Subject: Patient transfer lift for care homes

Hello,

We equip care homes and home-care services. Their carers move patients who can sit but not stand from the bed or wheelchair to the shower, often alone, and they hurt their backs doing it. We want a wheeled transfer lift with a seat that one carer can bring to a seated patient, get under him without lifting him bodily, raise, and roll away. It should double as a commode. We expect to sell 2,000 a year.

Patients weigh up to 150 kg and measure up to 400 mm across the hips. The proof load is one and a half times the patient's weight, with no lasting bend. The seat must rise by at least 120 mm. At its lowest it may be no higher than 620 mm, so that he can rest his feet.

Bathroom doors are 750 mm clear, and the castors may be turned any way as it goes through. To turn inside, it may be at most 1,250 mm long. Whatever goes under a bed has 150 mm of height. It must stand still while the patient gets on.

It lives in wet rooms, with no socket nearby, and is washed down daily. The hoist standard in our tenders, ISO 10535, allows 300 N from a foot and 105 N from a hand. Two drivers carry it up steps, so we would like it under 36 kg.

It should cost no more than 450 euros ex works. The maker would be a rehabilitation equipment firm with the usual metal shop: machining, welding, sheet and tube work, presses and a paint line. It buys in castings, mouldings, upholstery, plating, hydraulics, drives and standard parts.

Please tell us what you propose, and where you can't meet us.

Kind regards,
Purchasing, care equipment

**Design reasoning**

**What the patient does to the frame**

The heaviest patient, at 150 kg, puts 1470 N on the frame. There are two load cases. In the first he sits on the seat. In the second he hangs on whatever holds him while the seat goes under him, and I let that carry all his weight too. The proof load is 225 kg.

**Getting a seat under someone who is sitting**

A boom with a sling would lift him, but the sling has to be worked under him and he hangs in it on the commode. A one-piece seat can't pass under hips that rest on a mattress. So the seat is split down the middle. Each half swings outward by about 100 degrees on an upright pin, and the base is open at the rear. The carer rolls it round the patient, who faces the columns. Two padded bars go under his armpits and take his weight, and the halves close beneath him.

The rails stand 500 mm apart between centres. That leaves 456 mm between the armrests for hips of 400. The rails' tops are at 122.5 mm, on 70 mm wheels, so they pass under the bed.

**Foot pump or battery**

With no socket, the choice is a battery actuator or a foot pump. The actuator needs a charger, a sealed control and a spare battery, which would strain the cost aim. A chair pump comes complete, with check valve, lowering valve and return spring. It is rated at 2940 N with a stroke of 140 mm.

**Keeping an offset load from jamming the lift**

The patient sits about 320 mm behind the columns. With the seat's own weight that makes 510 N m. A single column with a 32 x 3 guide would see 510,000 / 1815 = 281 MPa, and 421 at the proof load, over the 355 of S355 steel. Two columns halve this, and leave the middle free for the pump.

Each column is a post set through the rail, a chromed guide standing in it, and an upright that slides on the guide. Both acetal bearings of an upright travel with it, so they stay 214 mm apart at every height. Each presses with 255 / 0.214 = about 1200 N. The ram lifts about 1760 N of patient and carriage. Dry friction of 0.2 at four bearings adds 960 N, so it pushes 2720 N, only 220 under the pump's rating; the friction, wet and worn, has to be measured.

The ram pushes a tube under the carriage's crossbar, through a loose sleeve that keeps side load off it. With the patient on the seat, the crossbar, 38 x 5, sees 2720 x 500 / 4 / 3799 = 89 MPa with its ends taken as free. The seat hangs from the uprights beside the pump rather than standing on the ram, so its top comes down to 552 mm. A second set of pin holes lowers it by 46 mm. The height pin and both column knobs are moved together, with the chair empty.

**Two halves that act as one seat**

Each half is a bent 25 x 2.5 tube with an armrest hoop above it, and hangs on an 18 mm stainless pin in plastic bushes. Closed, the two back posts stand 9 mm apart. A cone on one enters a hole in the other, centres the halves and shares the load. A plate hook drops over a stud and holds them shut. Disc springs give it enough friction to stay where it is put.

The pads leave an opening of 216 mm over a removable pan. Pan and carrier come off before a transfer.

**Arms that are set by hand and lifted by foot**

Two cranked levers rock the padded bars through 45 degrees about the top bar. The length limit keeps the levers short. With the bars level, the load acts 169 mm from the pivot and the hands 471 mm. Half the patient's weight would need 735 x 169 / 471 = 264 N, too much for a carer. So she only sets the arms and locks them, and the pump raises arms and patient together.

A notched quadrant would be cheap, but it holds only in steps. A bought rod lock holds anywhere and is released by a cable from a bicycle brake lever. With the whole patient on the bars it carries 1470 x 169 / 63 = 3940 N, of its 9000. Its front eye sits 22 mm off the rod's axis, which also bends the rod, with about 3940 x 13 / 269 = 190 MPa where it leaves the housing, 13 mm off the line of pull. Its maker has to confirm the steel for that, and it is to be tested. Each lever then bends with 1970 N at 120 mm. In solid 22 mm bar that is 226 MPa. The tie that takes the lock, 30 x 5, sees 182 MPa with its ends taken as free. The lock also pulls the crossbar up with 3190 N and forward with 2320 N; with the ram's push that makes about 197 MPa there, again with free ends.

The bars also turn sideways, 70 degrees in and 10 out, to suit the chest. A disc spring holds the setting, and dogs stop the bars from being spread.

**Making 2,000 a year**

Stock tube in S355, sawn, bent and MIG-welded in jigs, needs no casting tools and serves the cost aim. Tube bends have a radius of two diameters or more, and coped ends fit the tube they meet. Bearing seats are bored after welding, since heat pulls them out of round. Lugs, cheeks and hook are laser-cut; bosses, knuckles and the cone are turned. Most steelwork is powder-coated against the wet.

Column collars, ram collars, slide bushes and pan are injection-moulded, with draft; the spigot bushes are turned. The pads are plywood and foam under coated cloth, screwed on so that they can be replaced. Pump, castors, rod lock, hand lever, knobs, springs and fasteners are bought.

**Order of assembly**

1. Weld and coat the frames.
2. Fit treads, bushes, collars, guides and knobs to the base, then the castors and the pump, which is screwed on from below.
3. Lower the carriage over both guides and pin it to the ram.
4. Hang the carrier and the upholstered halves, and fit the hook.
5. Fit the top bar, the lever frame, the underarm bars and the rod lock.
6. Slide in the pan and test under load.

**Check against the brief**

- Patient of 150 kg, proof load 1.5 times: missed on paper by the levers, not yet shown for the seat and the bars' hinge bolts, and to be tested. At the proof load the levers see 1.5 x 226 = 339 MPa of bending and 8 of thrust, over the 345 of S355 bar thicker than 16 mm, and the inside of their bend about a fifth more. They need a stronger weldable steel, or thicker bar with grips and brake lever to suit. Without its hoop, a seat half's tube would see 1.5 x 735 x 287 / 906 = 349 at the hinge, before the seat's own weight; how far the hoop helps is to be worked out. With free ends the lock's tie sees 1.5 x 3940 x 394 / 4 / 2127 = 274 and the crossbar 1.5 x 197 = 296, under the yield of 355; the levers and the uprights hold their ends and relieve them. A tie of 28 x 4 would see 365, and a crossbar of 32 x 5 about 450. If a padded bar's M14 hinge bolt took all the bending, it would see 735 x 142 / 269 = 388 MPa, or 582 at the proof load. Its disc spring's 2900 N adds 19, which makes 601, under the 940 of grade 10.9; an M12 bolt would come to about 950. The M14 bolt's thread, which starts inside the lever's knuckle, would see 1.5 x 735 x 142 / 151 = 1,037, over the 940. The knuckles' faces bear on each other and relieve it; unless a sum shows that this is enough, the bolt must be thicker. The crossbar lies low enough to clear the lock's lug and the spigot screws.
- Hips of 400 mm: met, 456 between the armrests.
- Rise of 120 mm: met, 140.
- Lowest seat 620 mm: met, 552, or 506 in the lower setting. The footrest stays on the base, so the feet hang free once he is raised.
- Door of 750 mm: met, about 670 with the castors turned sideways and their brake tabs outward.
- Length 1,250 mm: met, about 1,110 with the levers at their farthest reach.
- Under the bed, 150 mm: met, 122.5.
- Standing still: all four castors have brakes; their hold on a wet floor is to be tested.
- No socket: met. Daily washing: to be tested.
- Foot force 300 N: to be tested. 2720 N x 12 mm / 129 mm of pedal travel gives 253 N; with the return spring I expect about 280.
- Hand force 105 N: missed if a carer raises the patient with the levers, which takes 264 N for half his weight. The instructions say to lock first and then pump. An interlock must also keep the rod lock shut while the bars carry weight over open halves, whatever the brake lever does, so that he can't be dropped. Over the closed seat only the arms can set him down on the pads or take him off them, and within 105 N that needs a small jack on the arms; both have to be worked out. The cable lever is to be tested.
- Mass 36 kg: missed, 43.0. Solid levers, heavy columns and a stout crossbar carry the whole patient on the arms, and I put that first. The interlock and the arms' jack will add to it: would the buyer accept that, or arms that come off for the steps?
- 450 euros: not costed; quotes and shop times are needed before release. The bought pump, stock tube and bicycle lever serve it.

The front castors stand 219 mm ahead of the columns, so that the pedal doesn't tip the empty chair forward. Set 150 mm further back, they would let it tip from an estimated 230 N, or about 100 N with the halves open. Where they stand, it takes (100 x 224 + 405 x 150) / 74 = about 1,120 N with the halves open, reckoned on 405 of the chair's 422 N; a test is to confirm it.

One more weak spot: the seat doesn't come down to a low sofa or toilet.

Not yet in the model, and needed before release: the stronger levers, thicker hinge bolts for the bars unless a sum clears them, the interlock, the arms' jack, and the buyer's answer on mass, which may change the arms.

design.py (build123d, millimetres) builds the pieces and their assembly, and ends with product, the parts list, where each made piece names the folder of its shop programs. Its other words: bodies: what moves as one, the first standing still; joins: how the copies of a body hold; joints: a tree, each at 0 in the pose drawn; stops: copies that meet at the end of a range; loops: pins that close a linkage; couples: gears, screws, belts and cables; rolls: how it runs on the floor; cables: drawn only; order: each copy with the way it comes from, and how far; show: about six seconds of the product at work; along: threaded on before the wire is fixed; carries: the load of its use; yearly: how many are made in a year; spec: the ratings, loads, sizes and flows of such a product. Part 1 of 2:

FILE: design.py
from collections import namedtuple
from functools import cache
from math import asin, atan2, cos, degrees, radians, sin, sqrt, tan

from build123d import *

# The patient faces -x, so the left side is -y. The ram stands at the bottom of its stroke.

Round = namedtuple("Round", "d wall", defaults=[0])
Square = namedtuple("Square", "w h wall r")
Disc = namedtuple("Disc", "d bore t free fitted")
Bore = namedtuple("Bore", "at along d depth tap reamed sunk", defaults=[0, False, 0])
X, Y, Z = Vector(1, 0, 0), Vector(0, 1, 0), Vector(0, 0, 1)
ON_BASE = (Align.CENTER, Align.CENTER, Align.MIN)
HANGING = (Align.CENTER, Align.CENTER, Align.MAX)
SIDES = (-1, 1)

# Stock
RAIL = Square(50, 25, 2.5, 6)
FOOTREST = Square(80, 20, 2.5, 4)
TOP_BAR = Square(25, 25, 2, 3)
COLUMN = Round(40, 2.5)
GUIDE = Round(32, 3)
CROSSBAR = Round(38, 5)
RAM_SLEEVE = Round(32, 1.5)
LOCK_TIE = Round(30, 5)
FRAME = Round(25, 2.5)
LIGHT = Round(25, 2)
HINGE_TUBE = SPIGOT = Round(25, 3)
HANDLE = Round(22, 2)
LEVER = Round(22)  # solid, for a patient who hangs on the bars with all his weight
HINGE_PIN = Round(18)
PEDAL = Round(12)
WIRE = Round(8)
SOCKET_D = 13

# Base
SIDE_Y = 250  # rails, columns and seat rails
RAIL_Z, RAIL_FRONT, RAIL_REAR = 110, -257, 520  # the front castors stand well forward, so that the pedal doesn't tip the empty chair
RAIL_TOP, RAIL_UNDER = RAIL_Z + RAIL.h / 2, RAIL_Z - RAIL.h / 2
CASTOR_X = (RAIL_FRONT + 38, RAIL_REAR - 38)
CASTOR_BOSS_D, CASTOR_FLANGE_D, CASTOR_FLANGE_T, CASTOR_BOSS_L = 16, 22, 3, 20
CASTOR_TOP = RAIL_UNDER - CASTOR_FLANGE_T
WHEEL_D, WHEEL_W, WHEEL_GAP, TRAIL = 70, 14, 22, 26
BRAKE_PIVOT = (TRAIL + 24, 0, 54)
PUMP_X, DECK_Z = -10, RAIL_Z + FOOTREST.h / 2
FOOTREST_END = SIDE_Y - RAIL.w / 2
PUMP_SCREWS = [(x, y) for x in (-20, 20) for y in (-20, 20)]  # 4 x M8 on a square of 40
TREAD_W, TREAD_L, TREAD_T, TREAD_R, TREAD_Y = 72, 150, 1.5, 2, 149
POST_FOOT, POST_TOP, KNOB_Z = RAIL_UNDER - 3, 277, 213  # the post runs through the rail, is welded to both its faces, and drains below
KNOB_BOSS_D, KNOB_BOSS_H, KNOB_SPIGOT_D, KNOB_SPIGOT_L, KNOB_STUD = 13, 5.5, 10, 1.5, 40
KNOB_X = KNOB_STUD - sqrt((GUIDE.d / 2 - GUIDE.wall) ** 2 - 3**2)  # the stud passes through the guide's near wall and presses on its far one
COLLAR_H, COLLAR_LIP, DRAFT = 20, 0.6, 0.6
COLUMN_BORE, COLLAR_SLEEVE, BUSH_L, BUSH_SLIT, LAND, SLIDE_PLAY, RAM_PLAY = 36, 30, 60, 4, 12, 0.3, 1
BARB_AT, BARB_D, BARB_H, BARB_HOLE, TONGUE_W, TONGUE_L, SLIT = 25, 5.6, 0.8, 6, 8, 19, 2

# Pump and pedal
STROKE, RAM_D, RAM_TOP = 140, 25, 480
PUMP_D, HEAD_Z, HEAD_TOP = 76, 305, 376
SHAFT, SHAFT_D, SHAFT_END, PEDAL_Y, PEDAL_SWING = Vector(28, 0, 342), 20, 72, 56, 30
PEDAL_SIDE = [(13.5, -3), (-45, 10), (-230, -18), (-295, -3)]  # x and z from the shaft
PEDAL_PATH = [(x, -PEDAL_Y, z) for x, z in PEDAL_SIDE] + [(x, PEDAL_Y, z) for x, z in PEDAL_SIDE[::-1]]
PEDAL_R, DIMPLE = 20, 6

# Carriage
UPRIGHT_Z, UPRIGHT_TOP, CROSSBAR_Z = 406, 825, 781
PUSH_TUBE_Z, SLEEVE_Z, SLEEVE_TOP = 535, 399, 608
RAM_PIN_Z, HEIGHT_PIN_Z, HEIGHT_STEP, RAM_PIN_HOLE, CLIP_AT = 460, 596, 46, 8.2, 36.5
BUSH_TOP = UPRIGHT_Z + 230  # collar and bush both ride in the upright, so they stay this far apart at every height
GUIDE_FOOT, GUIDE_TOP = RAIL_TOP, BUSH_TOP + STROKE + 1
HANDLE_X, HANDLE_Z, HANDLE_FOOT, HANDLE_END, HANDLE_R = -(COLUMN.d + HANDLE.d) / 2, 857, 730, -220, 70
HANDLE_PATH = [(HANDLE_X, 0, HANDLE_FOOT), (HANDLE_X, 0, HANDLE_Z), (HANDLE_END, 0, HANDLE_Z)]
KNUCKLE_D, KNUCKLE_L, KNUCKLE_BORE, KNUCKLE_FLOOR = 27, 32, 18.3, 6
HINGE_X, HINGE_Z, HINGE_TOP = (COLUMN.d + KNUCKLE_D) / 2, 483, 701
HINGE_FOOT = HINGE_Z - KNUCKLE_L
HINGE_TUBE_L, HINGE_PIN_L = HINGE_TOP - HINGE_Z - 3, 264
HINGE_BUSH_D, HINGE_BUSH_L, PIN_LEAD_IN, PIN_KEY, PIN_KEY_L = 20, 17, (1, 3), 8, 8
SOCKET_X, SOCKET_Z, SOCKET_L, SOCKET_BORE, SOCKET_FLOOR = HINGE_X + (KNUCKLE_D + SOCKET_D) / 2, 453, 20, 8.2, 2
CAP_T, CAP_L, SPIGOT_SCREW_Z = 3, 45, 813
TOP_BAR_Z = UPRIGHT_TOP + CAP_T + TOP_BAR.h / 2
SPIGOT_Z, SPIGOT_TOP = UPRIGHT_TOP - CAP_L, TOP_BAR_Z + TOP_BAR.h / 2

# Seat halves
SEAT_Z, SEAT_REAR, POST_Y, LEAN, POST_L, SEAT_R, SEAT_SWING = 528, 515, 17, 7, 400, 50, 103
BACK = Plane((SEAT_REAR, 0, SEAT_Z), Y, (cos(radians(LEAN)), 0, -sin(radians(LEAN))))  # across, up the post, rearward
HOOP_X, HOOP_HALF, HOOP_H, HOOP_R, STUB_Z = 272, 160, 235, 60, 660
ARMREST_L, ARMREST_W, ARMREST_H, ARMREST_SCREW = 252, 44, 22, 70
STRIP = Square(20, 5, 0, 0)
STRIP_L = 200
LOOP_V, LOOP_HALF, LOOP_W, LOOP_R, LOOP_SCREW = 282, 97, 172, 55, 68
BEARER = Square(35, 10, 0, 0)
BEARER_X, BEARER_ROOT, BEARER_L, BEARER_SCREWS = (180, 440), 2, 122, (50, 112)
PAD_Z, PAD_H, PAD_EDGE = SEAT_Z - 5, 29, 14
PAD_FRONT, PAD_REAR, PAD_IN, PAD_OUT, OPENING_X, OPENING_R = 129, 500, 30, 236, 332, 108
BACK_PAD_IN, BACK_PAD_OUT, BACK_PAD_H, BACK_PAD_R, CREASE = 3, 206, 246, 75, 1
BOARD_T, COVER_T, LIP, TEE_NUT_D = 12, 1, 16, 6.5
LATCH_V, STUD_SPIGOT_D, STUD_DISC_D, STUD_DISC_T, HOOK_T, HOOK_SWING = 234, 10, 33, 6, 4, 331
STUD_SHOULDER_D, STUD_THREAD_L, WASHER_T, HOOK_POCKET = 10, 13, 1.6, 0.6
HOOK_SPRING = Disc(20, 10.2, 0.8, 1.35, 1.05)  # DIN 2093 B; one on each side presses with 570 N, so the hook takes 7 N at its handle
CONE_V, CONE_D, CONE_TIP, CONE_ANGLE = 260, 12, 2, 30  # a cone on the left post enters a hole in the right one: it centres the halves and shares the load

# Pan and its rack
PAN_X, PAN_R, PAN_RIM_R, PAN_DEPTH, PAN_SKIRT, PAN_WALL = OPENING_X, 118, 148, 112, 7, 2.2
RACK_X, RACK_Z, RACK_R, RUNNER_Y, RUNNER_END, RUNNER_OUT, RUNNER_UP = 185, 471, 12, 128, 468, 36, 30
HUMP_AT, HUMP_H = 96, 14  # the rim lies between two humps of each runner, and is lifted over them
RACK_SIDE = [(SOCKET_X, SOCKET_Z + SOCKET_FLOOR), (SOCKET_X, 487), (RACK_X, RACK_Z)]
RACK_PATH = [(x, -SIDE_Y, z) for x, z in RACK_SIDE] + [(x, SIDE_Y, z) for x, z in RACK_SIDE[::-1]]

# Lifting arms
PIVOT, LEVER_Y, ARM_SWING = Vector(0, 0, 875), 197, 45
LEG_ANGLE, LEG_L, LEG_TAIL, ARM_ANGLE, ARM_L, LEVER_R = 45, 110, 14, 20, 457, 44
LEG = Vector(-cos(radians(LEG_ANGLE)), 0, sin(radians(LEG_ANGLE)))
ARM = Vector(-cos(radians(ARM_ANGLE)), 0, -sin(radians(ARM_ANGLE)))
LEG_UP, ARM_UP = Y.cross(LEG), Y.cross(ARM)
ELBOW = PIVOT + LEG * LEG_L
LEVER_PATH = [LEG * -LEG_TAIL, LEG * LEG_L, LEG * LEG_L + ARM * ARM_L]
TIES_ON_LEG, TIE_ON_ARM, PEG_AT, PEG_L, CLAMP_AT = (37, 76), 200, 245, 103, 354
CHEEK_T, CHEEK_W, CHEEK_Y, PIVOT_HOLE = 4, 22, 12.6, 8.4
BAR_KNUCKLE_AT, BAR_KNUCKLE_L, BAR_BOLT_HOLE, BAR_L, BAR_HOLE = 41, 35, 14.3, 290, 8
LEVER_KNUCKLE_D, BAR_KNUCKLE_D = 32, 30  # the spring bears on the bar's knuckle, which clears the lever by 1
DOG_H, DOG_ANGLE, BAR_OUT = 5, 140, 10  # a dog on each knuckle stops the bar, so that the chest can't spread it
BAR_IN, DOG_AT = 360 - 2 * DOG_ANGLE - BAR_OUT, 180 - (DOG_ANGLE + BAR_OUT) / 2
BAR_OFFSET, BAR_HALF = (LEVER.d + LEVER_KNUCKLE_D) / 2, (BAR_KNUCKLE_L - DOG_H) / 2
BAR_SPRING = Disc(28, 14.2, 1.5, 2.15, 1.65)  # DIN 2093 A; it presses with 2900 N, so a hand sets the bar with 35 N and it stays
BAR_SET = {-1: 4, 1: 0}  # how far each bar is swung outward
SLEEVE_D, SLEEVE_L, SLEEVE_AT, SLEEVE_BORE = 68, 245, 19.5, 23.5
GRIP_L, PUSH_GRIP_L, GRIP_END, GRIP_BORE = 95, 112, 4, 21
LUG_T, LUG_R, LUG_DROP = 8, 10, 31
LOCK_REAR, LOCK_DROP = Vector(-30, 0, 809), 22
LOCK_FRONT = ELBOW + ARM * TIE_ON_ARM - Z * LUG_DROP
LOCK_SPAN = LOCK_REAR - LOCK_FRONT
LOCK_REACH = sqrt(LOCK_SPAN.length**2 - LOCK_DROP**2)
LOCK_STROKE = sqrt((LOCK_REAR - PIVOT - (LOCK_FRONT - PIVOT).rotate(Axis.Y, ARM_SWING)).length ** 2 - LOCK_DROP**2) - LOCK_REACH
LOCK = Plane(Location(LOCK_FRONT, (0, degrees(atan2(-LOCK_SPAN.Z, LOCK_SPAN.X) - asin(LOCK_DROP / LOCK_SPAN.length)), 0)))
TRIGGER_PIVOT, BLADE_PIVOT, CLAMP_SCREW = (106, 0, -LOCK_DROP - 16), (-14, 0, -32), Vector(-8, 0, -19)
CABLE_STOP = Vector(118.5, 0, -LOCK_DROP - 36)
CLAMP = Plane(ELBOW + ARM * CLAMP_AT - Y * LEVER_Y, -ARM, ARM_UP)


def ear(host, tube):
    """How far from the host's axis a tube is sawn, so that its notch leaves a land of 1."""
    return round(sqrt((host / 2) ** 2 - (tube / 2 - 1) ** 2), 1)


def across(at, along, d, span=50, **more):
    """A hole or notch right through a tube."""
    return Bore(Vector(at) - Vector(along) * span / 2, Vector(along), d, span, **more)


# Ends, notches and holes of the tubes, each in its own coordinates
RAIL_BORES = [Bore((0, -RAIL.h / 2, x), Y, CASTOR_BOSS_D, 10) for x in CASTOR_X] + [across(Z * 0, Y, COLUMN.d + 0.1)]
FOOTREST_BORES = [Bore((x, -FOOTREST.h / 2, y), Y, d, deep) for d, deep in ((15, 8), (9, 25)) for x, y in PUMP_SCREWS]
POST_BORES = [Bore((COLUMN.d / 2, 0, KNOB_Z), -X, KNOB_SPIGOT_D, 8), *[Bore((-COLUMN.d / 2, 0, z - BARB_AT), X, BARB_HOLE, 8) for z in (POST_TOP, GUIDE_FOOT + BUSH_L)]]
POST_SEATS = [Bore(Z * POST_TOP, -Z, COLUMN_BORE, POST_TOP - GUIDE_FOOT)]  # bored after welding
GUIDE_BORES = [Bore((GUIDE.d / 2, 0, KNOB_Z + k * HEIGHT_STEP), -X, 7, 8) for k in (0, 1)]  # for the knob's stud; the upper one goes with the lower seat
UPRIGHT_BORES = [Bore((0, COLUMN.d / 2, z), -Y, d, 8) for z, d in ((SPIGOT_SCREW_Z, 6.6), (UPRIGHT_Z + BARB_AT, BARB_HOLE))] + [across(Z * (BUSH_TOP - BUSH_L + BARB_AT), X, BARB_HOLE)]
UPRIGHT_SEATS = [Bore(Z * UPRIGHT_Z, Z, COLUMN_BORE, BUSH_TOP - UPRIGHT_Z), Bore(Z * UPRIGHT_TOP, -Z, COLUMN_BORE, CAP_L + 1)]  # bored after welding
SPIGOT_BORES = [Bore((0, SPIGOT.d / 2, SPIGOT_SCREW_Z), -Y, 5, 12, tap=6)]
CROSSBAR_END = SIDE_Y - ear(COLUMN.d, CROSSBAR.d)
CROSSBAR_BORES = [across((0, 0, s * SIDE_Y), Y, COLUMN.d) for s in SIDES]
TOP_BAR_END = SIDE_Y - ear(FRAME.d, TOP_BAR.w)
TOP_BAR_BORES = [across((0, 0, s * SIDE_Y), Y, FRAME.d) for s in SIDES]
PUSH_TUBE_TOP, STEM_Z, STEM_TOP = CROSSBAR_Z - ear(CROSSBAR.d, FRAME.d), CROSSBAR_Z + ear(CROSSBAR.d, FRAME.d), UPRIGHT_TOP + CAP_T - 0.5
STEM_BORES = [across((0, 0, CROSSBAR_Z), Y, CROSSBAR.d)]
PUSH_TUBE_BORES = STEM_BORES + [across((0, 0, HEIGHT_PIN_Z + k * HEIGHT_STEP), X, RAM_PIN_HOLE) for k in (0, 1)]  # the upper hole sets the seat lower
RAM_SLEEVE_BORES = [*[across((0, 0, z), X, RAM_PIN_HOLE) for z in (RAM_PIN_Z, HEIGHT_PIN_Z)],
                    *[Bore((0, RAM_SLEEVE.d / 2, z), -Y, BARB_HOLE, 8) for z in (SLEEVE_Z + BARB_AT, SLEEVE_TOP - BARB_AT)]]
HINGE_TUBE_BORES = [Bore(Z * z, way, HINGE_BUSH_D, HINGE_BUSH_L + 1, reamed=True) for z, way in ((0, Z), (HINGE_TUBE_L, -Z))]
HINGE_PIN_BORES = [Bore(Z * 0, Z, 6.8, 22, tap=8), Bore(Z * HINGE_PIN_L, -Z, PIN_KEY + 0.2, PIN_KEY_L + 4)]
EAR = ear(FRAME.d, FRAME.d)
STUB_L = HOOP_X - HOOP_HALF - HINGE_X
STUB_BORES = [across((0, 0, z), Y, FRAME.d) for z in (0, STUB_L)]
HOOP_PATH = [(-HOOP_HALF, 0, EAR), (-HOOP_HALF, 0, HOOP_H), (HOOP_HALF, 0, HOOP_H), (HOOP_HALF, 0, EAR)]
HOOP_BORES = [across((s * HOOP_HALF, 0, 0), X * -s, FRAME.d) for s in SIDES] + [across((s * ARMREST_SCREW, 0, HOOP_H), -Z, 5.5) for s in SIDES]
LOOP_PATH = [(EAR, -LOOP_HALF, 0), (LOOP_W, -LOOP_HALF, 0), (LOOP_W, LOOP_HALF, 0), (EAR, LOOP_HALF, 0)]
LOOP_BORES = [across((0, s * LOOP_HALF, 0), Y * -s, FRAME.d) for s in SIDES] + [across((LOOP_SCREW, s * LOOP_HALF, 0), Z, 5.5) for s in SIDES]
BEARER_BORES = [across((0, SEAT_Z - PAD_Z + BEARER.h / 2, 0), X, FRAME.d)] + [across((0, 0, z), Y, 5.5, 18) for z in BEARER_SCREWS]
STRIP_BORES = [Bore((0, STRIP.h / 2, s * ARMREST_SCREW), -Y, 4.2, 12, tap=5) for s in SIDES]
LEVER_BORES = [across(Z * 0, Y, 10, 30, reamed=True), Bore(LEG * -LEG_TAIL, LEG, 8, 5.5)]  # seats of the bushes and the plug
PEDAL_BORES = [Bore(Y * s * (PEDAL_Y + PEDAL.d / 2), Y * -s, 2.5, 2.5, sunk=DIMPLE) for s in SIDES]  # dimples for the points of the set screws
TIE_END, LEVER_EAR = LEVER_Y - ear(LEVER.d, HANDLE.d), ear(LEVER.d, HANDLE.d)
TIE_BORES = [across((0, 0, s * LEVER_Y), Y, LEVER.d) for s in SIDES]
PEG_BORES = [across((0, 0, 0), Y, LEVER.d)]
BAR_BORES = [across((0, 0, 0), Y, BAR_KNUCKLE_D), across((0, 0, BAR_L - 13), X, BAR_HOLE)]
BACK_SCREWS = [(POST_Y + LOOP_SCREW, s * LOOP_HALF) for s in SIDES]


def seat_screws(side):
    return [(x, side * (SIDE_Y - y)) for x in BEARER_X for y in BEARER_SCREWS]


def seat_rail_path(side):
    return [(HINGE_X + EAR, side * SIDE_Y, SEAT_Z), (SEAT_REAR, side * SIDE_Y, SEAT_Z), (SEAT_REAR, side * POST_Y, SEAT_Z), BACK.from_local_coords((side * POST_Y, POST_L))]


def seat_rail_bores(side):
    return [across((HINGE_X, side * SIDE_Y, SEAT_Z), Z, FRAME.d), Bore(BACK.from_local_coords((side * POST_Y, LATCH_V, FRAME.d / 2)), -BACK.z_dir, STUD_SPIGOT_D, 9),
            Bore(BACK.from_local_coords((side * (POST_Y - FRAME.d / 2), CONE_V)), Y * side, STUD_SPIGOT_D, 9)]


def runner_path(side):
    humps = [(PAN_X + s * HUMP_AT + k * HUMP_H, 0, HUMP_H * (k == 0)) for s in SIDES for k in (-1, 0, 1)]
    return [(RACK_X + WIRE.d / 2, 0, 0), *humps, (RUNNER_END, 0, 0), (RUNNER_END, side * RUNNER_OUT, 0), (RUNNER_END, side * RUNNER_OUT, RUNNER_UP)]


# Features that many pieces share
def at(origin, z=Z, x=None):
    return Plane(origin=origin, x_dir=x, z_dir=z).location


def drilled(bores):
    for b in bores:
        with Locations(at(b.at, b.along)):
            Cylinder((b.tap or b.d) / 2, b.depth, align=ON_BASE, mode=Mode.SUBTRACT)
            if b.sunk:
                Cone(b.sunk / 2, 0, b.sunk / 2, align=ON_BASE, mode=Mode.SUBTRACT)


def hexagon(flats, start, height, mode=Mode.ADD):
    with BuildSketch(Plane.XY.offset(start)) as outline:
        RegularPolygon(flats / 2, 6, major_radius=False)
    extrude(outline.sketch, height, mode=mode)


def section(stock):
    if isinstance(stock, Round):
        Circle(stock.d / 2)
        if stock.wall:
            Circle(stock.d / 2 - stock.wall, mode=Mode.SUBTRACT)
    elif stock.wall:
        RectangleRounded(stock.w, stock.h, stock.r)
        RectangleRounded(stock.w - 2 * stock.wall, stock.h - 2 * stock.wall, stock.r - stock.wall, mode=Mode.SUBTRACT)
    else:
        Rectangle(stock.w, stock.h)


def sawn(stock, start, end, bores=()):
    """A length of stock along z."""
    with BuildPart() as piece:
        with BuildSketch(Plane.XY.offset(start)):
            section(stock)
        extrude(amount=end - start)
        drilled(bores)
    return piece.part


def bent(stock, corners, radius, bores=()):
    with BuildPart() as piece:
        with BuildLine():
            path = FilletPolyline(*corners, radius=radius)
        with BuildSketch(Plane(corners[0], z_dir=Vector(corners[1]) - Vector(corners[0]))):
            section(stock)
        sweep(path=Wire(path.edges()))
        drilled(bores)
    return piece.part


def revolved(profile, bores=()):
    """A round piece from the (radius, z) corners of its section."""
    with BuildPart() as piece:
        with BuildSketch(Plane.XZ):
            Polygon(*profile, align=None)
        revolve(axis=Axis.Z)
        drilled(bores)
    return piece.part


def plate(outline, thickness):
    with BuildPart() as piece:
        extrude(outline, thickness)
    return piece.part


def slope(length):
    return length * sin(radians(DRAFT))


def barrel(d, length, edge=0.5):
    """The outside of a turned sleeve with both edges broken."""
    return [(0, 0), (d / 2 - edge, 0), (d / 2, edge), (d / 2, length - edge), (d / 2 - edge, length), (0, length)]


def boss(d, height, spigot_d, spigot_l):
    """The outside of a weld boss, whose spigot points to +z and stands in the tube's hole."""
    r = spigot_d / 2 - 0.1
    return [(0, -height), (d / 2 - 0.5, -height), (d / 2, 0.5 - height), (d / 2, 0), (r, 0), (r, spigot_l - 0.5), (r - 0.5, spigot_l), (0, spigot_l)]


# Base
CASTOR_BOSS = boss(CASTOR_FLANGE_D, CASTOR_FLANGE_T, CASTOR_BOSS_D, CASTOR_BOSS_L)
CASTOR_BOSS_BORES = [Bore(-Z * CASTOR_FLANGE_T, Z, 8.5, CASTOR_BOSS_L + CASTOR_FLANGE_T, tap=10)]
KNOB_BOSS = boss(KNOB_BOSS_D, KNOB_BOSS_H, KNOB_SPIGOT_D, KNOB_SPIGOT_L)
KNOB_BOSS_BORES = [Bore(-Z * KNOB_BOSS_H, Z, 5, 14, tap=6)]


def make_rail():
    return sawn(RAIL, RAIL_FRONT, RAIL_REAR, RAIL_BORES)


def make_footrest():
    return sawn(FOOTREST, -FOOTREST_END, FOOTREST_END, FOOTREST_BORES)


def make_post():
    return sawn(COLUMN, POST_FOOT, POST_TOP, POST_BORES + POST_SEATS)


def make_castor_boss():
    return revolved(CASTOR_BOSS, CASTOR_BOSS_BORES)


def make_knob_boss():
    return revolved(KNOB_BOSS, KNOB_BOSS_BORES)


def make_tread():
    return plate(RectangleRounded(TREAD_W, TREAD_L, TREAD_R), TREAD_T)

def make_guide():  # it runs greased
    return sawn(GUIDE, GUIDE_FOOT, GUIDE_TOP, GUIDE_BORES)


def waist(d, bottom, land, top):
    """A moulded bore: a parallel land, from which it opens with draft toward both ends, and a lead-in at the top."""
    r, mouth = d / 2, d / 2 + slope(top - land)
    return [(0, bottom), (r + slope(land - LAND - bottom), bottom), (r, land - LAND), (r, land), (mouth, top - 0.6), (mouth + 0.6, top), (0, top)]


COLUMN_COLLAR_WAIST = waist(GUIDE.d + SLIDE_PLAY, -COLLAR_SLEEVE, 0, COLLAR_H)
RAM_COLLAR_WAIST = waist(RAM_D + RAM_PLAY, -COLLAR_SLEEVE, 0, COLLAR_H)  # the ram floats in it, and only pushes
BUSH_WAIST = waist(GUIDE.d + SLIDE_PLAY, -BUSH_L, LAND + 4 - BUSH_L, 0)
RAM_COLLAR_BORES = [across(Z * (HEIGHT_PIN_Z - SLEEVE_TOP), X, 9)]  # room for the height pin

def liner(seat, length, head, bore):
    """A plastic sleeve that is pushed into a tube along -z, until its barb snaps into a hole"""
    r = seat / 2 + 0.04
    with BuildPart() as piece:
        with Locations(at((0, seat / 2 - 1, -BARB_AT), Y)):
            Cylinder(BARB_D / 2, 1 + BARB_H, align=ON_BASE)
        split(bisect_by=Plane((0, seat / 2 + BARB_H, -BARB_AT), X, (0, -BARB_D / 2, BARB_H + 0.1)))  # lead-in
        add(revolved([(0, -length), (r - 0.4, -length), (r, 1 - length), (r, 0), *head]))
        add(revolved(bore), mode=Mode.SUBTRACT)
    return piece.part


def collar(tube, seat, bore, bores=()):
    head = tube.d / 2 + COLLAR_LIP
    with BuildPart() as piece:
        add(liner(seat, COLLAR_SLEEVE, [(head, 0.1), (head, COLLAR_H - 0.3), (head - 8, COLLAR_H), (0, COLLAR_H)], bore))
        fillet(piece.edges().filter_by(GeomType.CIRCLE).group_by(SortBy.RADIUS)[-1].sort_by(Axis.Z)[-1], 2)
        with BuildSketch(Plane.XZ.offset(-seat / 2)):  # the barb stands on a tongue
            with Locations(*[(s * (TONGUE_W + SLIT) / 2, -COLLAR_SLEEVE) for s in SIDES]):
                SlotOverall(2 * TONGUE_L, SLIT, rotation=90)
        extrude(amount=6, mode=Mode.SUBTRACT)
        drilled(bores)
    return piece.part


def make_column_collar():
    return collar(COLUMN, COLUMN_BORE, COLUMN_COLLAR_WAIST)


def make_ram_collar(bores=RAM_COLLAR_BORES):
    return collar(RAM_SLEEVE, RAM_SLEEVE.d - 2 * RAM_SLEEVE.wall, RAM_COLLAR_WAIST, bores)


def make_slide_bush():  # slit, so that it closes on its way down the bore of a post or an upright
    with BuildPart() as piece:
        add(liner(COLUMN_BORE, BUSH_L, [(0, 0)], BUSH_WAIST))
        Box(BUSH_SLIT, COLUMN.d, BUSH_L, align=(Align.CENTER, Align.MAX, Align.MAX), mode=Mode.SUBTRACT)
    return piece.part


def make_pedal():
    return bent(PEDAL, PEDAL_PATH, PEDAL_R, PEDAL_BORES)


# Carriage
UPPER_KNUCKLE = barrel(KNUCKLE_D, KNUCKLE_L)
UPPER_KNUCKLE_BORES = [Bore(Z * KNUCKLE_L, -Z, KNUCKLE_BORE, KNUCKLE_L)]
LOWER_KNUCKLE_BORES = [Bore(Z * KNUCKLE_L, -Z, KNUCKLE_BORE, KNUCKLE_L - KNUCKLE_FLOOR), Bore(Z * KNUCKLE_L, -Z, 9, KNUCKLE_L)]
SPIGOT_BUSH_R = COLUMN_BORE / 2 + 0.05
SPIGOT_BUSH = [(0, -CAP_T), (COLUMN.d / 2 - 0.5, -CAP_T), (COLUMN.d / 2, 0.5 - CAP_T), (COLUMN.d / 2, 0), (SPIGOT_BUSH_R, 0), (SPIGOT_BUSH_R, CAP_L - 2), (SPIGOT_BUSH_R - 0.7, CAP_L), (0, CAP_L)]
SPIGOT_BUSH_BORES = [Bore(Z * CAP_L, -Z, SPIGOT.d + 0.2, CAP_L + CAP_T)]
SPIGOT_BUSH_HOLES = [Bore(-Z * CAP_T, Z, SPIGOT.d + 0.2, CAP_T, sunk=30), Bore((0, SPIGOT_BUSH_R, UPRIGHT_TOP - SPIGOT_SCREW_Z), -Y, 7, 9)]  # room for the top bar's weld and for the screw
SOCKET = barrel(SOCKET_D, SOCKET_L)
SOCKET_BORES = [Bore(Z * SOCKET_L, -Z, SOCKET_BORE, SOCKET_L - SOCKET_FLOOR), Bore(Z * SOCKET_L, -Z, 4, SOCKET_L)]  # with a drain


def make_upright():
    return sawn(COLUMN, UPRIGHT_Z, UPRIGHT_TOP, UPRIGHT_BORES + UPRIGHT_SEATS)


def make_crossbar():
    return sawn(CROSSBAR, -CROSSBAR_END, CROSSBAR_END, CROSSBAR_BORES)


def make_push_tube():
    return sawn(LIGHT, PUSH_TUBE_Z, PUSH_TUBE_TOP, PUSH_TUBE_BORES)


def make_lock_stem():
    return sawn(FRAME, STEM_Z, STEM_TOP, STEM_BORES)


def make_ram_sleeve():
    return sawn(RAM_SLEEVE, SLEEVE_Z, SLEEVE_TOP, RAM_SLEEVE_BORES)


def make_push_handle():
    return bent(HANDLE, HANDLE_PATH, HANDLE_R)


def make_upper_knuckle():
    return revolved(UPPER_KNUCKLE, UPPER_KNUCKLE_BORES)


def make_lower_knuckle():
    return revolved(UPPER_KNUCKLE, LOWER_KNUCKLE_BORES)


def make_hinge_pin():
    r, (wide, long) = HINGE_PIN.d / 2, PIN_LEAD_IN
    with BuildPart() as piece:
        add(revolved([(0, 0), (r - wide, 0), (r, long), (r, HINGE_PIN_L), (0, HINGE_PIN_L)], HINGE_PIN_BORES))
        hexagon(PIN_KEY, HINGE_PIN_L, -PIN_KEY_L, Mode.SUBTRACT)  # a key holds the pin while its screw is turned
    return piece.part


def make_rack_socket():
    return revolved(SOCKET, SOCKET_BORES)


def lug(width, reach, saddle=0):
    """An eye for an M8 bolt, whose foot lies at -y: flat, or a saddle on a tube that is centred there."""
    foot = reach - saddle / 4
    with BuildSketch() as outline:
        Circle(width / 2)
        Rectangle(width, foot, align=(Align.CENTER, Align.MAX))
        if saddle:
            with Locations((0, -reach)):
                Circle(saddle / 2, mode=Mode.SUBTRACT)
        Circle(PIVOT_HOLE / 2, mode=Mode.SUBTRACT)
    return outline.sketch


def make_stem_lug():
    return plate(lug(2 * LUG_R, -LOCK_REAR.X - FRAME.d / 2), LUG_T)


def make_top_bar():
    return sawn(TOP_BAR, -TOP_BAR_END, TOP_BAR_END, TOP_BAR_BORES)


def make_spigot():
    return sawn(SPIGOT, SPIGOT_Z, SPIGOT_TOP, SPIGOT_BORES)


def make_pivot_cheek():
    return plate(lug(CHEEK_W, PIVOT.Z - SPIGOT_TOP), CHEEK_T)


def make_spigot_bush():  # its sleeve points to +z
    return revolved(SPIGOT_BUSH, SPIGOT_BUSH_BORES + SPIGOT_BUSH_HOLES)


def make_push_grip():
    with BuildPart() as piece:
        with BuildSketch(Plane.XZ) as half:
            Polygon((0, 0), (16.5, 0), (16.5, 6), (14.5, 8), (14.5, PUSH_GRIP_L - 9), (21, PUSH_GRIP_L - 5), (21, PUSH_GRIP_L), (0, PUSH_GRIP_L), align=None)
            fillet(half.vertices().filter_by_position(Axis.X, 16, 22), 1.5)
        revolve(axis=Axis.Z)
        with BuildSketch(*[Plane.YZ.rotated((0, 0, a)).offset(13.6) for a in range(30, 360, 60)]):  # tread pattern
            with Locations(*[(0, 22 + 22.5 * k) for k in range(4)]):
                Polygon((0, -10), (3.5, -6), (3.5, 6), (0, 10), (-3.5, 6), (-3.5, -6), align=None)
        extrude(amount=2, mode=Mode.SUBTRACT)
        drilled([Bore(Z * GRIP_END, Z, GRIP_BORE, PUSH_GRIP_L)])
    return piece.part


# Seat halves
HOOK_FACE = STUD_DISC_T + HOOK_SPRING.fitted
STUD_NUT = HOOK_FACE + HOOK_T + HOOK_SPRING.fitted
STUD_TIP = STUD_NUT + STUD_THREAD_L
LATCH_STUD = [(0, -FRAME.wall), (STUD_SPIGOT_D / 2 - 0.1, -FRAME.wall), (STUD_SPIGOT_D / 2 - 0.1, 0), (STUD_DISC_D / 2, 0), (STUD_DISC_D / 2, STUD_DISC_T - 1),
              (STUD_DISC_D / 2 - 1, STUD_DISC_T), (STUD_SHOULDER_D / 2, STUD_DISC_T), (STUD_SHOULDER_D / 2, STUD_NUT), (4, STUD_NUT), (4, STUD_TIP - 0.8), (3.2, STUD_TIP), (0, STUD_TIP)]
RELIEF_D, RELIEF_W = 6.3, 2.5
CONE = [(0, -FRAME.wall), (STUD_SPIGOT_D / 2 - 0.1, -FRAME.wall), (STUD_SPIGOT_D / 2 - 0.1, 0), (CONE_D / 2, 0),
        *[(d / 2, 2 * POST_Y - FRAME.d + (STUD_SPIGOT_D - d) / 2 / tan(radians(CONE_ANGLE))) for d in (CONE_D, CONE_TIP)]]
CONE.append((0, CONE[-1][1]))


def make_left_seat_rail():
    return bent(FRAME, seat_rail_path(-1), SEAT_R, seat_rail_bores(-1))


def make_right_seat_rail():
    return bent(FRAME, seat_rail_path(1), SEAT_R, seat_rail_bores(1))


def make_hinge_tube():
    return sawn(HINGE_TUBE, 0, HINGE_TUBE_L, HINGE_TUBE_BORES)


def make_stub():
    return sawn(LIGHT, EAR, STUB_L - EAR, STUB_BORES)


def make_hoop():
    return bent(LIGHT, HOOP_PATH, HOOP_R, HOOP_BORES)


def make_back_loop():
    return bent(LIGHT, LOOP_PATH, LOOP_R, LOOP_BORES)


def make_bearer():
    return sawn(BEARER, BEARER_ROOT, BEARER_L, BEARER_BORES)


def make_centring_cone():
    return revolved(CONE)


def make_latch_stud():
    with BuildPart() as piece:
        add(revolved(LATCH_STUD))
        with BuildSketch(Plane.XY.offset(STUD_NUT)):  # the thread's relief
            Circle(STUD_SHOULDER_D / 2)
            Circle(RELIEF_D / 2, mode=Mode.SUBTRACT)
        extrude(amount=RELIEF_W, mode=Mode.SUBTRACT)
    return piece.part


def make_hook():
    span, eye, slot = 2 * POST_Y, STUD_SHOULDER_D + 0.4, STUD_SHOULDER_D + 1
    with BuildPart() as piece:
        with BuildSketch() as outline:
            Polygon((0, -14), (span - 8, -20), (span + 14, -20), (span + 24, -8), (88, -4), (132, 10), (126, 21), (74, 9), (0, 13), align=None)
            fillet(outline.vertices().filter_by_position(Axis.X, span, 140), 5)
            Circle(18)
            with BuildLine():
                throat = CenterArc((0, 0), span, 0, -50)
            SlotArc(throat, slot, mode=Mode.SUBTRACT)
            fillet(outline.vertices().filter_by_position(Axis.X, 20, span + 2).filter_by_position(Axis.Y, -21, -15), 2)  # lead-in
            with Locations((span + HOOK_POCKET, 0)):  # pulled apart, the halves draw the stud into this pocket
                Circle(slot / 2, mode=Mode.SUBTRACT)
            Circle(eye / 2, mode=Mode.SUBTRACT)
        extrude(amount=HOOK_T)
    return piece.part


def seat_outline(side, inset):
    with BuildSketch() as outline:
        with Locations(((PAD_FRONT + PAD_REAR) / 2, side * (PAD_IN + PAD_OUT) / 2)):
            Rectangle(PAD_REAR - PAD_FRONT - 2 * inset, PAD_OUT - PAD_IN - 2 * inset)
        with Locations((OPENING_X, 0)):
            Circle(OPENING_R + inset, mode=Mode.SUBTRACT)
        fillet([v for v in outline.vertices() if abs(v.Y) > PAD_IN + inset + 1 or v.X < PAD_FRONT + inset + 1], 40 - inset)
        front, *rear = ShapeList(v for v in outline.vertices() if abs(v.Y) < PAD_IN + inset + 1 and v.X > PAD_FRONT + 41).sort_by(Axis.X)
        fillet(rear, 26 - inset)
        fillet(outline.vertices().sort_by_distance(front)[0], 60 - inset)
    return outline.sketch


def back_outline(inset):
    with BuildSketch() as outline:
        with Locations(((BACK_PAD_IN + BACK_PAD_OUT) / 2, 0)):
            Rectangle(BACK_PAD_OUT - BACK_PAD_IN - 2 * inset, BACK_PAD_H - 2 * inset)
        fillet(outline.vertices().group_by(Axis.X)[0], 26 - inset)
        fillet(outline.vertices().group_by(Axis.X)[-1], BACK_PAD_R - inset)
    return outline.sketch


def left_outline(inset):
    return seat_outline(-1, inset)


def right_outline(inset):
    return seat_outline(1, inset)


def cushion(outline, inset, bottom):
    with BuildPart() as piece:
        extrude(Pos(Z=bottom) * outline(inset), PAD_H - inset - bottom, Z)
        fillet(piece.edges().group_by(Axis.Z)[-1], PAD_EDGE - inset)
    return piece.part


def board(outline, screws, rebate=COVER_T):
    """Plywood with holes for tee nuts, and a rebate for the cover's edge."""
    with BuildPart() as piece:
        extrude(Pos(Z=rebate) * outline(COVER_T), BOARD_T - rebate, Z)
        extrude(outline(LIP + 1), rebate, Z)
        drilled([Bore(p, Z, TEE_NUT_D, BOARD_T) for p in screws])
    return piece.part


def creased(outline, inset, creases=()):
    with BuildPart() as piece:
        add(cushion(outline, inset, inset))
        drilled([Bore(start - way * inset, way, 2 * (CREASE + inset), LIP) for start, way in creases])
    return piece.part


def cover(outline, creases=()):
    with BuildPart() as piece:
        add(creased(outline, 0, creases))
        add(creased(outline, COVER_T, creases), mode=Mode.SUBTRACT)
        extrude(outline(LIP), COVER_T, Z, mode=Mode.SUBTRACT)
    return piece.part


BACK_CREASES = [(Vector(BACK_PAD_OUT - BACK_PAD_R, s * (BACK_PAD_H / 2 - BACK_PAD_R)) + X.rotate(Axis.Z, s * a) * (BACK_PAD_R - 12), X.rotate(Axis.Z, s * a))
                for s in SIDES for a in range(6, 90, 13)]  # where the cover is gathered at the outer corners


def make_left_seat_board():
    return board(left_outline, seat_screws(-1))


def make_right_seat_board():
    return board(right_outline, seat_screws(1))


def make_back_board():
    return board(back_outline, BACK_SCREWS, COVER_T + CREASE)


def make_left_seat_foam():
    return cushion(left_outline, COVER_T, BOARD_T)


def make_right_seat_foam():
    return cushion(right_outline, COVER_T, BOARD_T)


def make_back_foam():
    return cushion(back_outline, COVER_T, BOARD_T)


def make_left_seat_cover():
    return cover(left_outline)


def make_right_seat_cover():
    return cover(right_outline)


def make_back_cover():
    return cover(back_outline, BACK_CREASES)


def make_armrest_strip():
    return sawn(STRIP, -STRIP_L / 2, STRIP_L / 2, STRIP_BORES)


def make_armrest():
    with BuildPart() as piece:
        with BuildSketch():
            RectangleRounded(ARMREST_L, ARMREST_W, 16)
        extrude(amount=ARMREST_H, taper=2)
        fillet(piece.edges().group_by(Axis.Z)[-1], 8)
        Box(STRIP_L, STRIP.w, STRIP.h, align=ON_BASE, mode=Mode.SUBTRACT)
    return piece.part


# Pan and its rack
def make_rack_bow():
    return bent(WIRE, RACK_PATH, RACK_R)


def make_left_runner():
    return bent(WIRE, runner_path(-1), RACK_R)


def make_right_runner():
    return bent(WIRE, runner_path(1), RACK_R)


def make_pan():
    foot, w = PAN_R - 28, PAN_WALL
    corners = [(0, -PAN_DEPTH, 0), (foot, -PAN_DEPTH, 50), (PAN_R, PAN_SKIRT - w, 1.5), (PAN_RIM_R - w - 1, PAN_SKIRT - w, 1), (PAN_RIM_R - w, 0, 0), (PAN_RIM_R, 0, 0),
               (PAN_RIM_R - 1.5, PAN_SKIRT, 3), (PAN_R - 0.8 * w, PAN_SKIRT, 3.5), (foot - 0.8 * w, w - PAN_DEPTH, 50 - w), (0, w - PAN_DEPTH, 0)]  # radius, z, rounding
    with BuildPart() as piece:
        with BuildSketch(Plane.XZ) as wall:
            Polygon(*[c[:2] for c in corners], align=None)
            for r, z, rounding in corners:
                if rounding:
                    fillet(wall.vertices().sort_by_distance((r, z))[0], rounding)
        revolve(axis=Axis.Z)
    return piece.part


# Lifting arms
LEVER_KNUCKLE = barrel(LEVER_KNUCKLE_D, BAR_KNUCKLE_L)
LEVER_KNUCKLE_BORES = [Bore(Z * BAR_KNUCKLE_L, -Z, BAR_BOLT_HOLE, BAR_KNUCKLE_L - 12)]
LEVER_KNUCKLE_THREAD = [Bore(Z * 0, Z, 12, 20, tap=14)]  # the bolt is screwed in until its spring has the fitted height, and the nut locks it
BAR_KNUCKLE = barrel(BAR_KNUCKLE_D, BAR_KNUCKLE_L)
BAR_KNUCKLE_BORES = [Bore(Z * BAR_KNUCKLE_L, -Z, BAR_BOLT_HOLE, BAR_KNUCKLE_L)]


def make_lever():
    return bent(LEVER, LEVER_PATH, LEVER_R, LEVER_BORES)

def make_tie_tube():
    return sawn(HANDLE, -TIE_END, TIE_END, TIE_BORES)


def make_lock_tie():
    return sawn(LOCK_TIE, -TIE_END, TIE_END, TIE_BORES)


def make_peg():
    return sawn(HANDLE, LEVER_EAR, PEG_L, PEG_BORES)


def make_tie_lug():
    return plate(lug(2 * LUG_R + 2, LUG_DROP, LOCK_TIE.d), LUG_T)

def dogged(profile, bores):
    """A knuckle whose top is cut away but for the stop dog, which is centred on +x."""
    with BuildPart() as piece:
        add(revolved(profile, bores))
        with BuildSketch(Plane.XZ.rotated((0, 0, DOG_ANGLE / 2))):
            with Locations((0, BAR_KNUCKLE_L - DOG_H)):
                Rectangle(KNUCKLE_D, DOG_H, align=(Align.MIN, Align.MIN))
        revolve(axis=Axis.Z, revolution_arc=360 - DOG_ANGLE, mode=Mode.SUBTRACT)
    return piece.part


def make_lever_knuckle():
    return dogged(LEVER_KNUCKLE, LEVER_KNUCKLE_BORES + LEVER_KNUCKLE_THREAD)


def make_bar_knuckle():
    return dogged(BAR_KNUCKLE, BAR_KNUCKLE_BORES)


def make_underarm_bar():
    return sawn(LIGHT, ear(BAR_KNUCKLE_D, LIGHT.d), BAR_L, BAR_BORES)


def make_sleeve():
    with BuildPart() as piece:
        Cylinder(SLEEVE_D / 2, SLEEVE_L, align=ON_BASE)
        fillet(piece.edges().filter_by(GeomType.CIRCLE), 9)
        drilled([Bore(Z * 0, Z, SLEEVE_BORE, SLEEVE_L)])
    return piece.part


def make_lever_grip():
    with BuildPart() as piece:
        for z, wide, thick in ((0, 18, 14.5), (14, 17.5, 14), (34, 14.2, 13.2), (60, 13.6, 13.4), (GRIP_L, 14, 13.8)):  # flared for the palm
            with BuildSketch(Plane.XY.offset(z)):
                Ellipse(wide, thick)
        loft()
        fillet(piece.faces().sort_by(Axis.Z)[0].edges(), 2.5)
        with Locations(*[(0, 0, z) for z in (52, 60, 68, 76, 84)]):  # finger grooves
            Torus(14.9, 2, mode=Mode.SUBTRACT)
        drilled([Bore(Z * GRIP_END, Z, GRIP_BORE, GRIP_L)])
    return piece.part


# Bought: fasteners and fittings
def make_bolt(d, length, flats, head):
    with BuildPart() as piece:
        hexagon(flats, 0, head)
        Cylinder(d / 2, length, align=HANGING)
    return piece.part


def make_screw(d, length, head_d, head, key, dome):
    with BuildPart() as piece:
        Cylinder(head_d / 2, head, align=ON_BASE)
        fillet(piece.edges().sort_by(Axis.Z)[-1], dome)
        Cylinder(d / 2, length, align=HANGING)
        hexagon(key, head / 2, head, Mode.SUBTRACT)
    return piece.part


def make_lock_nut(d, flats, body, height):
    with BuildPart() as piece:
        hexagon(flats, 0, body)
        Cylinder(flats / 2 - 0.5, height, align=ON_BASE)
        Cylinder(d / 2, height, align=ON_BASE, mode=Mode.SUBTRACT)
    return piece.part


def make_nut_cap():
    with BuildPart() as piece:
        Cylinder(9, 9, align=ON_BASE)
        Cylinder(7.5, 20, align=ON_BASE)
        fillet(piece.edges().sort_by(Axis.Z)[-1], 5)
        Cylinder(7.46, 7, align=ON_BASE, mode=Mode.SUBTRACT)
        Cylinder(6.2, 10, align=ON_BASE, mode=Mode.SUBTRACT)
        Cylinder(4.5, 17.5, align=ON_BASE, mode=Mode.SUBTRACT)
    return piece.part


def make_set_screw():  # ISO 4027 M8x10, about the apex of its point
    with BuildPart() as piece:
        add(revolved([(0, 1), (1, 1), (4, 4), (4, 11), (0, 11)]))
        hexagon(4, 8, 3, Mode.SUBTRACT)
    return piece.part


def make_plug(d, bore, deep):
    with BuildPart() as piece:
        Cylinder(d / 2, 2.5, align=ON_BASE)
        fillet(piece.edges().sort_by(Axis.Z)[-1], 2)
        Cylinder(bore / 2 - 1.2, deep, align=HANGING)
        with Locations(*[(0, 0, -deep * k / 3.4) for k in (1, 2, 3)]):  # ribs
            Cylinder(bore / 2 + 0.04, 0.9)
        Cylinder(bore / 2 - 2.8, deep, align=HANGING, mode=Mode.SUBTRACT)
    return piece.part


def make_flanged_bush(bore, d, length, flange):
    r = bore / 2 + 0.04
    return revolved([(r, 1), (flange / 2, 1), (flange / 2, 0), (d / 2, 0), (d / 2, 1.8 - length), (d / 2 - 0.4, 1 - length), (r, 1 - length)])


def make_tee_nut():  # without its prongs
    return revolved([(2.5, 1.2), (8.5, 1.2), (8.5, 0), (TEE_NUT_D / 2, 0), (TEE_NUT_D / 2, -8.8), (2.5, -8.8)])


def make_disc_spring(disc):  # as fitted
    return revolved([(disc.d / 2, 0), (disc.d / 2, disc.t), (disc.bore / 2, disc.fitted), (disc.bore / 2, disc.fitted - disc.t)])


def make_clevis_pin():  # ISO 2341 B, 8 x 40; a through pin, for a spring button would not bear the load
    return revolved([(0, -40), (3, -40), (4, -38), (4, 0), (7, 0), (7, 2), (6, 3), (0, 3)], [across(-Z * CLIP_AT, X, 2)])


def make_r_clip():  # DIN 11024, on a pin of 8
    return bent(Round(1.6), [(18, 0, 0), (-17.2, 0, 0), (-17.2, 7.7, 0), (-11, 7.7, 0), (-6.5, 1.8, 0), (-2.5, 4.8, 0), (2.5, 4.8, 0), (6.5, 1.8, 0), (10, 4.5, 0)], 2.4)


def make_washer(bore, d, thickness):
    return sawn(Round(d, (d - bore) / 2), 0, thickness)


def make_knob():
    with BuildPart() as piece:
        with BuildSketch(Plane.XY.offset(8)) as star:
            Circle(16)
            with PolarLocations(18, 7):
                Circle(4.8, mode=Mode.SUBTRACT)
            fillet(star.vertices(), 2)
        extrude(amount=10)
        fillet(piece.faces().sort_by(Axis.Z)[-1].edges(), 1.5)
        Cylinder(6, 8, align=ON_BASE)
        Cylinder(3, KNOB_STUD, align=HANGING)
    return piece.part


# Bought: castor, standing on z = 0 and trailing to +x
AXLE = at((TRAIL, 0, WHEEL_D / 2), Y, X)


def make_castor_stem():
    with BuildPart() as piece:
        add(revolved([(0, 50), (5, 50), (5, 78), (14.5, 78), (14.5, 85), (12, 88), (5, 88), (5, CASTOR_TOP + 15), (0, CASTOR_TOP + 15)]))
        hexagon(17, 88, CASTOR_TOP - 88)
    return piece.part


def make_castor_body():
    with BuildPart() as piece:
        with Locations((0, 0, 36)):
            Cylinder(14.5, 41.8, align=ON_BASE)
        with Locations(AXLE):
            Cylinder(WHEEL_D / 2 + 1, 3 * WHEEL_GAP, mode=Mode.SUBTRACT)
            Cylinder(WHEEL_D / 2 - 3, WHEEL_GAP - 1)
        with BuildSketch(Plane.XZ):
            Polygon((-8, 37), (TRAIL, 37), (TRAIL, 66), (8, 74), (-8, 74), align=None)
        extrude(amount=WHEEL_GAP / 2 - 0.5, both=True)
        drilled([Bore(Z * 49.8, Z, 10.2, 30), across(AXLE.position, Y, 8.2)])
        with Locations(BRAKE_PIVOT):  # pocket and pin of the brake's tab
            with Locations((11, 0, 0)):
                Box(36, 12.4, 30, mode=Mode.SUBTRACT)
            Cylinder(2, 14, rotation=(90, 0, 0))
    return piece.part


def make_castor_wheels():
    r, face = WHEEL_D / 2 - 4, WHEEL_GAP / 2 + WHEEL_W
    with BuildPart() as piece:
        add(revolved([(0, 0), (4, 0), (4, WHEEL_GAP / 2), (r, WHEEL_GAP / 2), (r, face), (r - 1, face + 1), (r - 2.5, face + 1),
                      (r - 2.5, face), (r - 3, face), (r - 3, face + 1), (0, face + 2)]))  # with the seam of the hub cap
        mirror(about=Plane.XY)
    return piece.part


def make_castor_tyre():
    with BuildPart() as piece:
        Cylinder(WHEEL_D / 2, WHEEL_W, align=ON_BASE)
        fillet(piece.edges().filter_by(GeomType.CIRCLE), 3)
        Cylinder(WHEEL_D / 2 - 4, WHEEL_W, align=ON_BASE, mode=Mode.SUBTRACT)
    return piece.part


def make_castor_brake():
    with BuildPart() as piece:
        with BuildSketch(Plane.XZ):
            Circle(5)
            Polygon((0, -4), (14, -2), (21, 6), (16, 8), (0, 5), align=None)
            Circle(2.1, mode=Mode.SUBTRACT)
        extrude(amount=6, both=True)
        tab = Plane((24, 0, 9), (5, 0, 2), (-2, 0, 5))
        with BuildSketch(tab):
            RectangleRounded(20, 24, 6)
        extrude(amount=2, both=True)
        with BuildSketch(tab):  # ribs for the foot
            with GridLocations(4, 0, 4, 1):
                Rectangle(1.5, 18)
        extrude(amount=2.6)
    return piece.part


# Bought: chair pump, about the ram's axis
PISTON_Z = 140


def make_pump_body():
    with BuildPart() as piece:
        with Locations((PUMP_X, 0, DECK_Z)):
            Cylinder(PUMP_D / 2, HEAD_Z - DECK_Z, align=ON_BASE)
        with BuildSketch(Plane.XY.offset(HEAD_Z)):
            with Locations((PUMP_X, 0)):
                Circle(PUMP_D / 2 + 3)
                Rectangle(57, PUMP_D, align=(Align.MIN, Align.CENTER))
        extrude(amount=HEAD_TOP - HEAD_Z)
        chamfer(piece.edges().filter_by(Axis.Y).group_by(Axis.Z)[-1].sort_by(Axis.X)[-1], 14)
        for s in SIDES:  # cast pockets beside the shaft
            with Locations((SHAFT.X, s * PUMP_D / 2, HEAD_Z + 24)):
                Box(28, 16, 50, mode=Mode.SUBTRACT)
            with Locations((PUMP_X - 8, s * PUMP_D / 2, HEAD_TOP - 14), (PUMP_X + 12, s * PUMP_D / 2, HEAD_TOP - 14)):
                Box(16, 10, 30, mode=Mode.SUBTRACT)
        drilled([Bore(Z * PISTON_Z, Z, RAM_D + 0.1, HEAD_TOP), Bore(Z * PISTON_Z, Z, RAM_D + 5.1, STROKE + 12), across(SHAFT, Y, SHAFT_D + 0.1, 100)])
        drilled([Bore((PUMP_X + x, y, DECK_Z), Z, 8, 17) for x, y in PUMP_SCREWS])
    return piece.part


def make_pump_ram():
    r = RAM_D / 2
    return revolved([(0, PISTON_Z), (r + 2.5, PISTON_Z), (r + 2.5, PISTON_Z + 12), (r, PISTON_Z + 12), (r, RAM_TOP - 1), (r - 1, RAM_TOP), (0, RAM_TOP)], [across(Z * RAM_PIN_Z, X, 8)])


PEDAL_WAY = (Vector(PEDAL_PATH[1]) - Vector(PEDAL_PATH[0])).normalized()


def make_pump_shaft():
    with BuildPart() as piece:
        Cylinder(SHAFT_D / 2, 2 * SHAFT_END, rotation=(90, 0, 0))
        for s in SIDES:
            with Locations((0, s * (PUMP_D / 2 - 4.8), 0)):
                Cylinder(12, 6, rotation=(90, 0, 0))
            drilled([across(Y * s * PEDAL_Y, PEDAL_WAY, PEDAL.d + 0.2), Bore(Y * s * SHAFT_END, Y * -s, 8, SHAFT_END - PEDAL_Y)])
    return piece.part


# Bought: rod lock, about its front eye with the rod along x, and its hand lever
LOCK_AXIS = at(-Z * LOCK_DROP, X, Y)
FORK_HALF = LUG_T / 2 + 7


def make_lock_fork():
    with BuildPart() as piece:
        with BuildSketch(Plane.XZ):
            with Locations((0, -12)):
                RectangleRounded(26, 46, 8)
        extrude(amount=FORK_HALF, both=True)
        Box(30, LUG_T + 0.6, 26, mode=Mode.SUBTRACT)
        drilled([across(Z * 0, Y, 8.2), across(-Z * LOCK_DROP, X, 16)])
    return piece.part


def make_lock_housing():
    with BuildPart() as piece:
        add(LOCK_AXIS * revolved([(0, -24), (6, -24), (6, -20), (9, -20), (9, -13), (8, -13), (8, 13), (10, 13), (10, 56), (11, 57), (11, 60), (10, 61),
                                  (10, 88), (13, 89), (13, 96), (11.5, 97), (11.5, 120), (0, 120)]))
        drilled([Bore((20, 0, -LOCK_DROP), X, 16.1, 6 + LOCK_STROKE), Bore((20, 0, -LOCK_DROP), X, 14.1, 110)])
        with Locations(TRIGGER_PIVOT):
            with Locations((0, -5.2, 2), (0, 5.2, 2)):
                Box(10, 2, 14)
            Cylinder(1.5, 12, rotation=(90, 0, 0))
        with Locations(CABLE_STOP + Z * 11):
            Box(3, 10, 32)
        drilled([across(CABLE_STOP, X, 4.2, 6)])
    return piece.part


def make_lock_rod():
    with BuildPart() as piece:
        add(LOCK_AXIS * revolved([(0, 20), (8, 20), (8, 26), (7, 26), (7, LOCK_REACH - 20), (0, LOCK_REACH - 20)]))
        with Locations((LOCK_REACH - 7, 0, -LOCK_DROP)):
            Box(32, 2 * FORK_HALF, 18)
        fillet(piece.edges().filter_by(Axis.Y).group_by(Axis.X)[-1], 8)
        with Locations((LOCK_REACH, 0, -LOCK_DROP)):
            Box(26, LUG_T + 0.6, 20, mode=Mode.SUBTRACT)
        drilled([across((LOCK_REACH, 0, -LOCK_DROP), Y, 8.2)])
    return piece.part


def make_lock_trigger():
    with BuildPart() as piece:
        with BuildSketch(Plane.XZ):
            SlotCenterPoint((-10, -10), (0, 0), 8)
            Circle(1.6, mode=Mode.SUBTRACT)
        extrude(amount=4, both=True)
    return piece.part


def make_hand_lever_body():
    with BuildPart() as piece:
        Cylinder(15.5, 20, rotation=(0, 90, 0))
        with BuildSketch(Plane.XZ) as side:
            Polygon((-10, -10), (-21, -18), (-21, -38), (-2, -46), (4, -52), (26, -49), (26, -35), (13, -30), (12, -10), align=None)
            fillet(side.vertices(), 2.5)
        extrude(amount=8, both=True)
        with Locations((-14, 0, -45)):
            Box(36, 9.4, 44, mode=Mode.SUBTRACT)
        Box(60, 1.5, 25, align=HANGING, mode=Mode.SUBTRACT)  # the clamp's slit
        with Locations(BLADE_PIVOT):
            Cylinder(2.5, 19, rotation=(90, 0, 0))
        drilled([across(Z * 0, X, LEVER.d), across(CLAMP_SCREW, Y, 5), Bore(CLAMP_SCREW, -Y, 5.5, 10)])
    return piece.part


def make_hand_lever_adjuster():
    return revolved([(0, 0), (6.5, 0), (6.5, 4), (4, 4), (4, 6), (5.5, 6), (5.5, 13), (3.5, 16), (0, 16)])
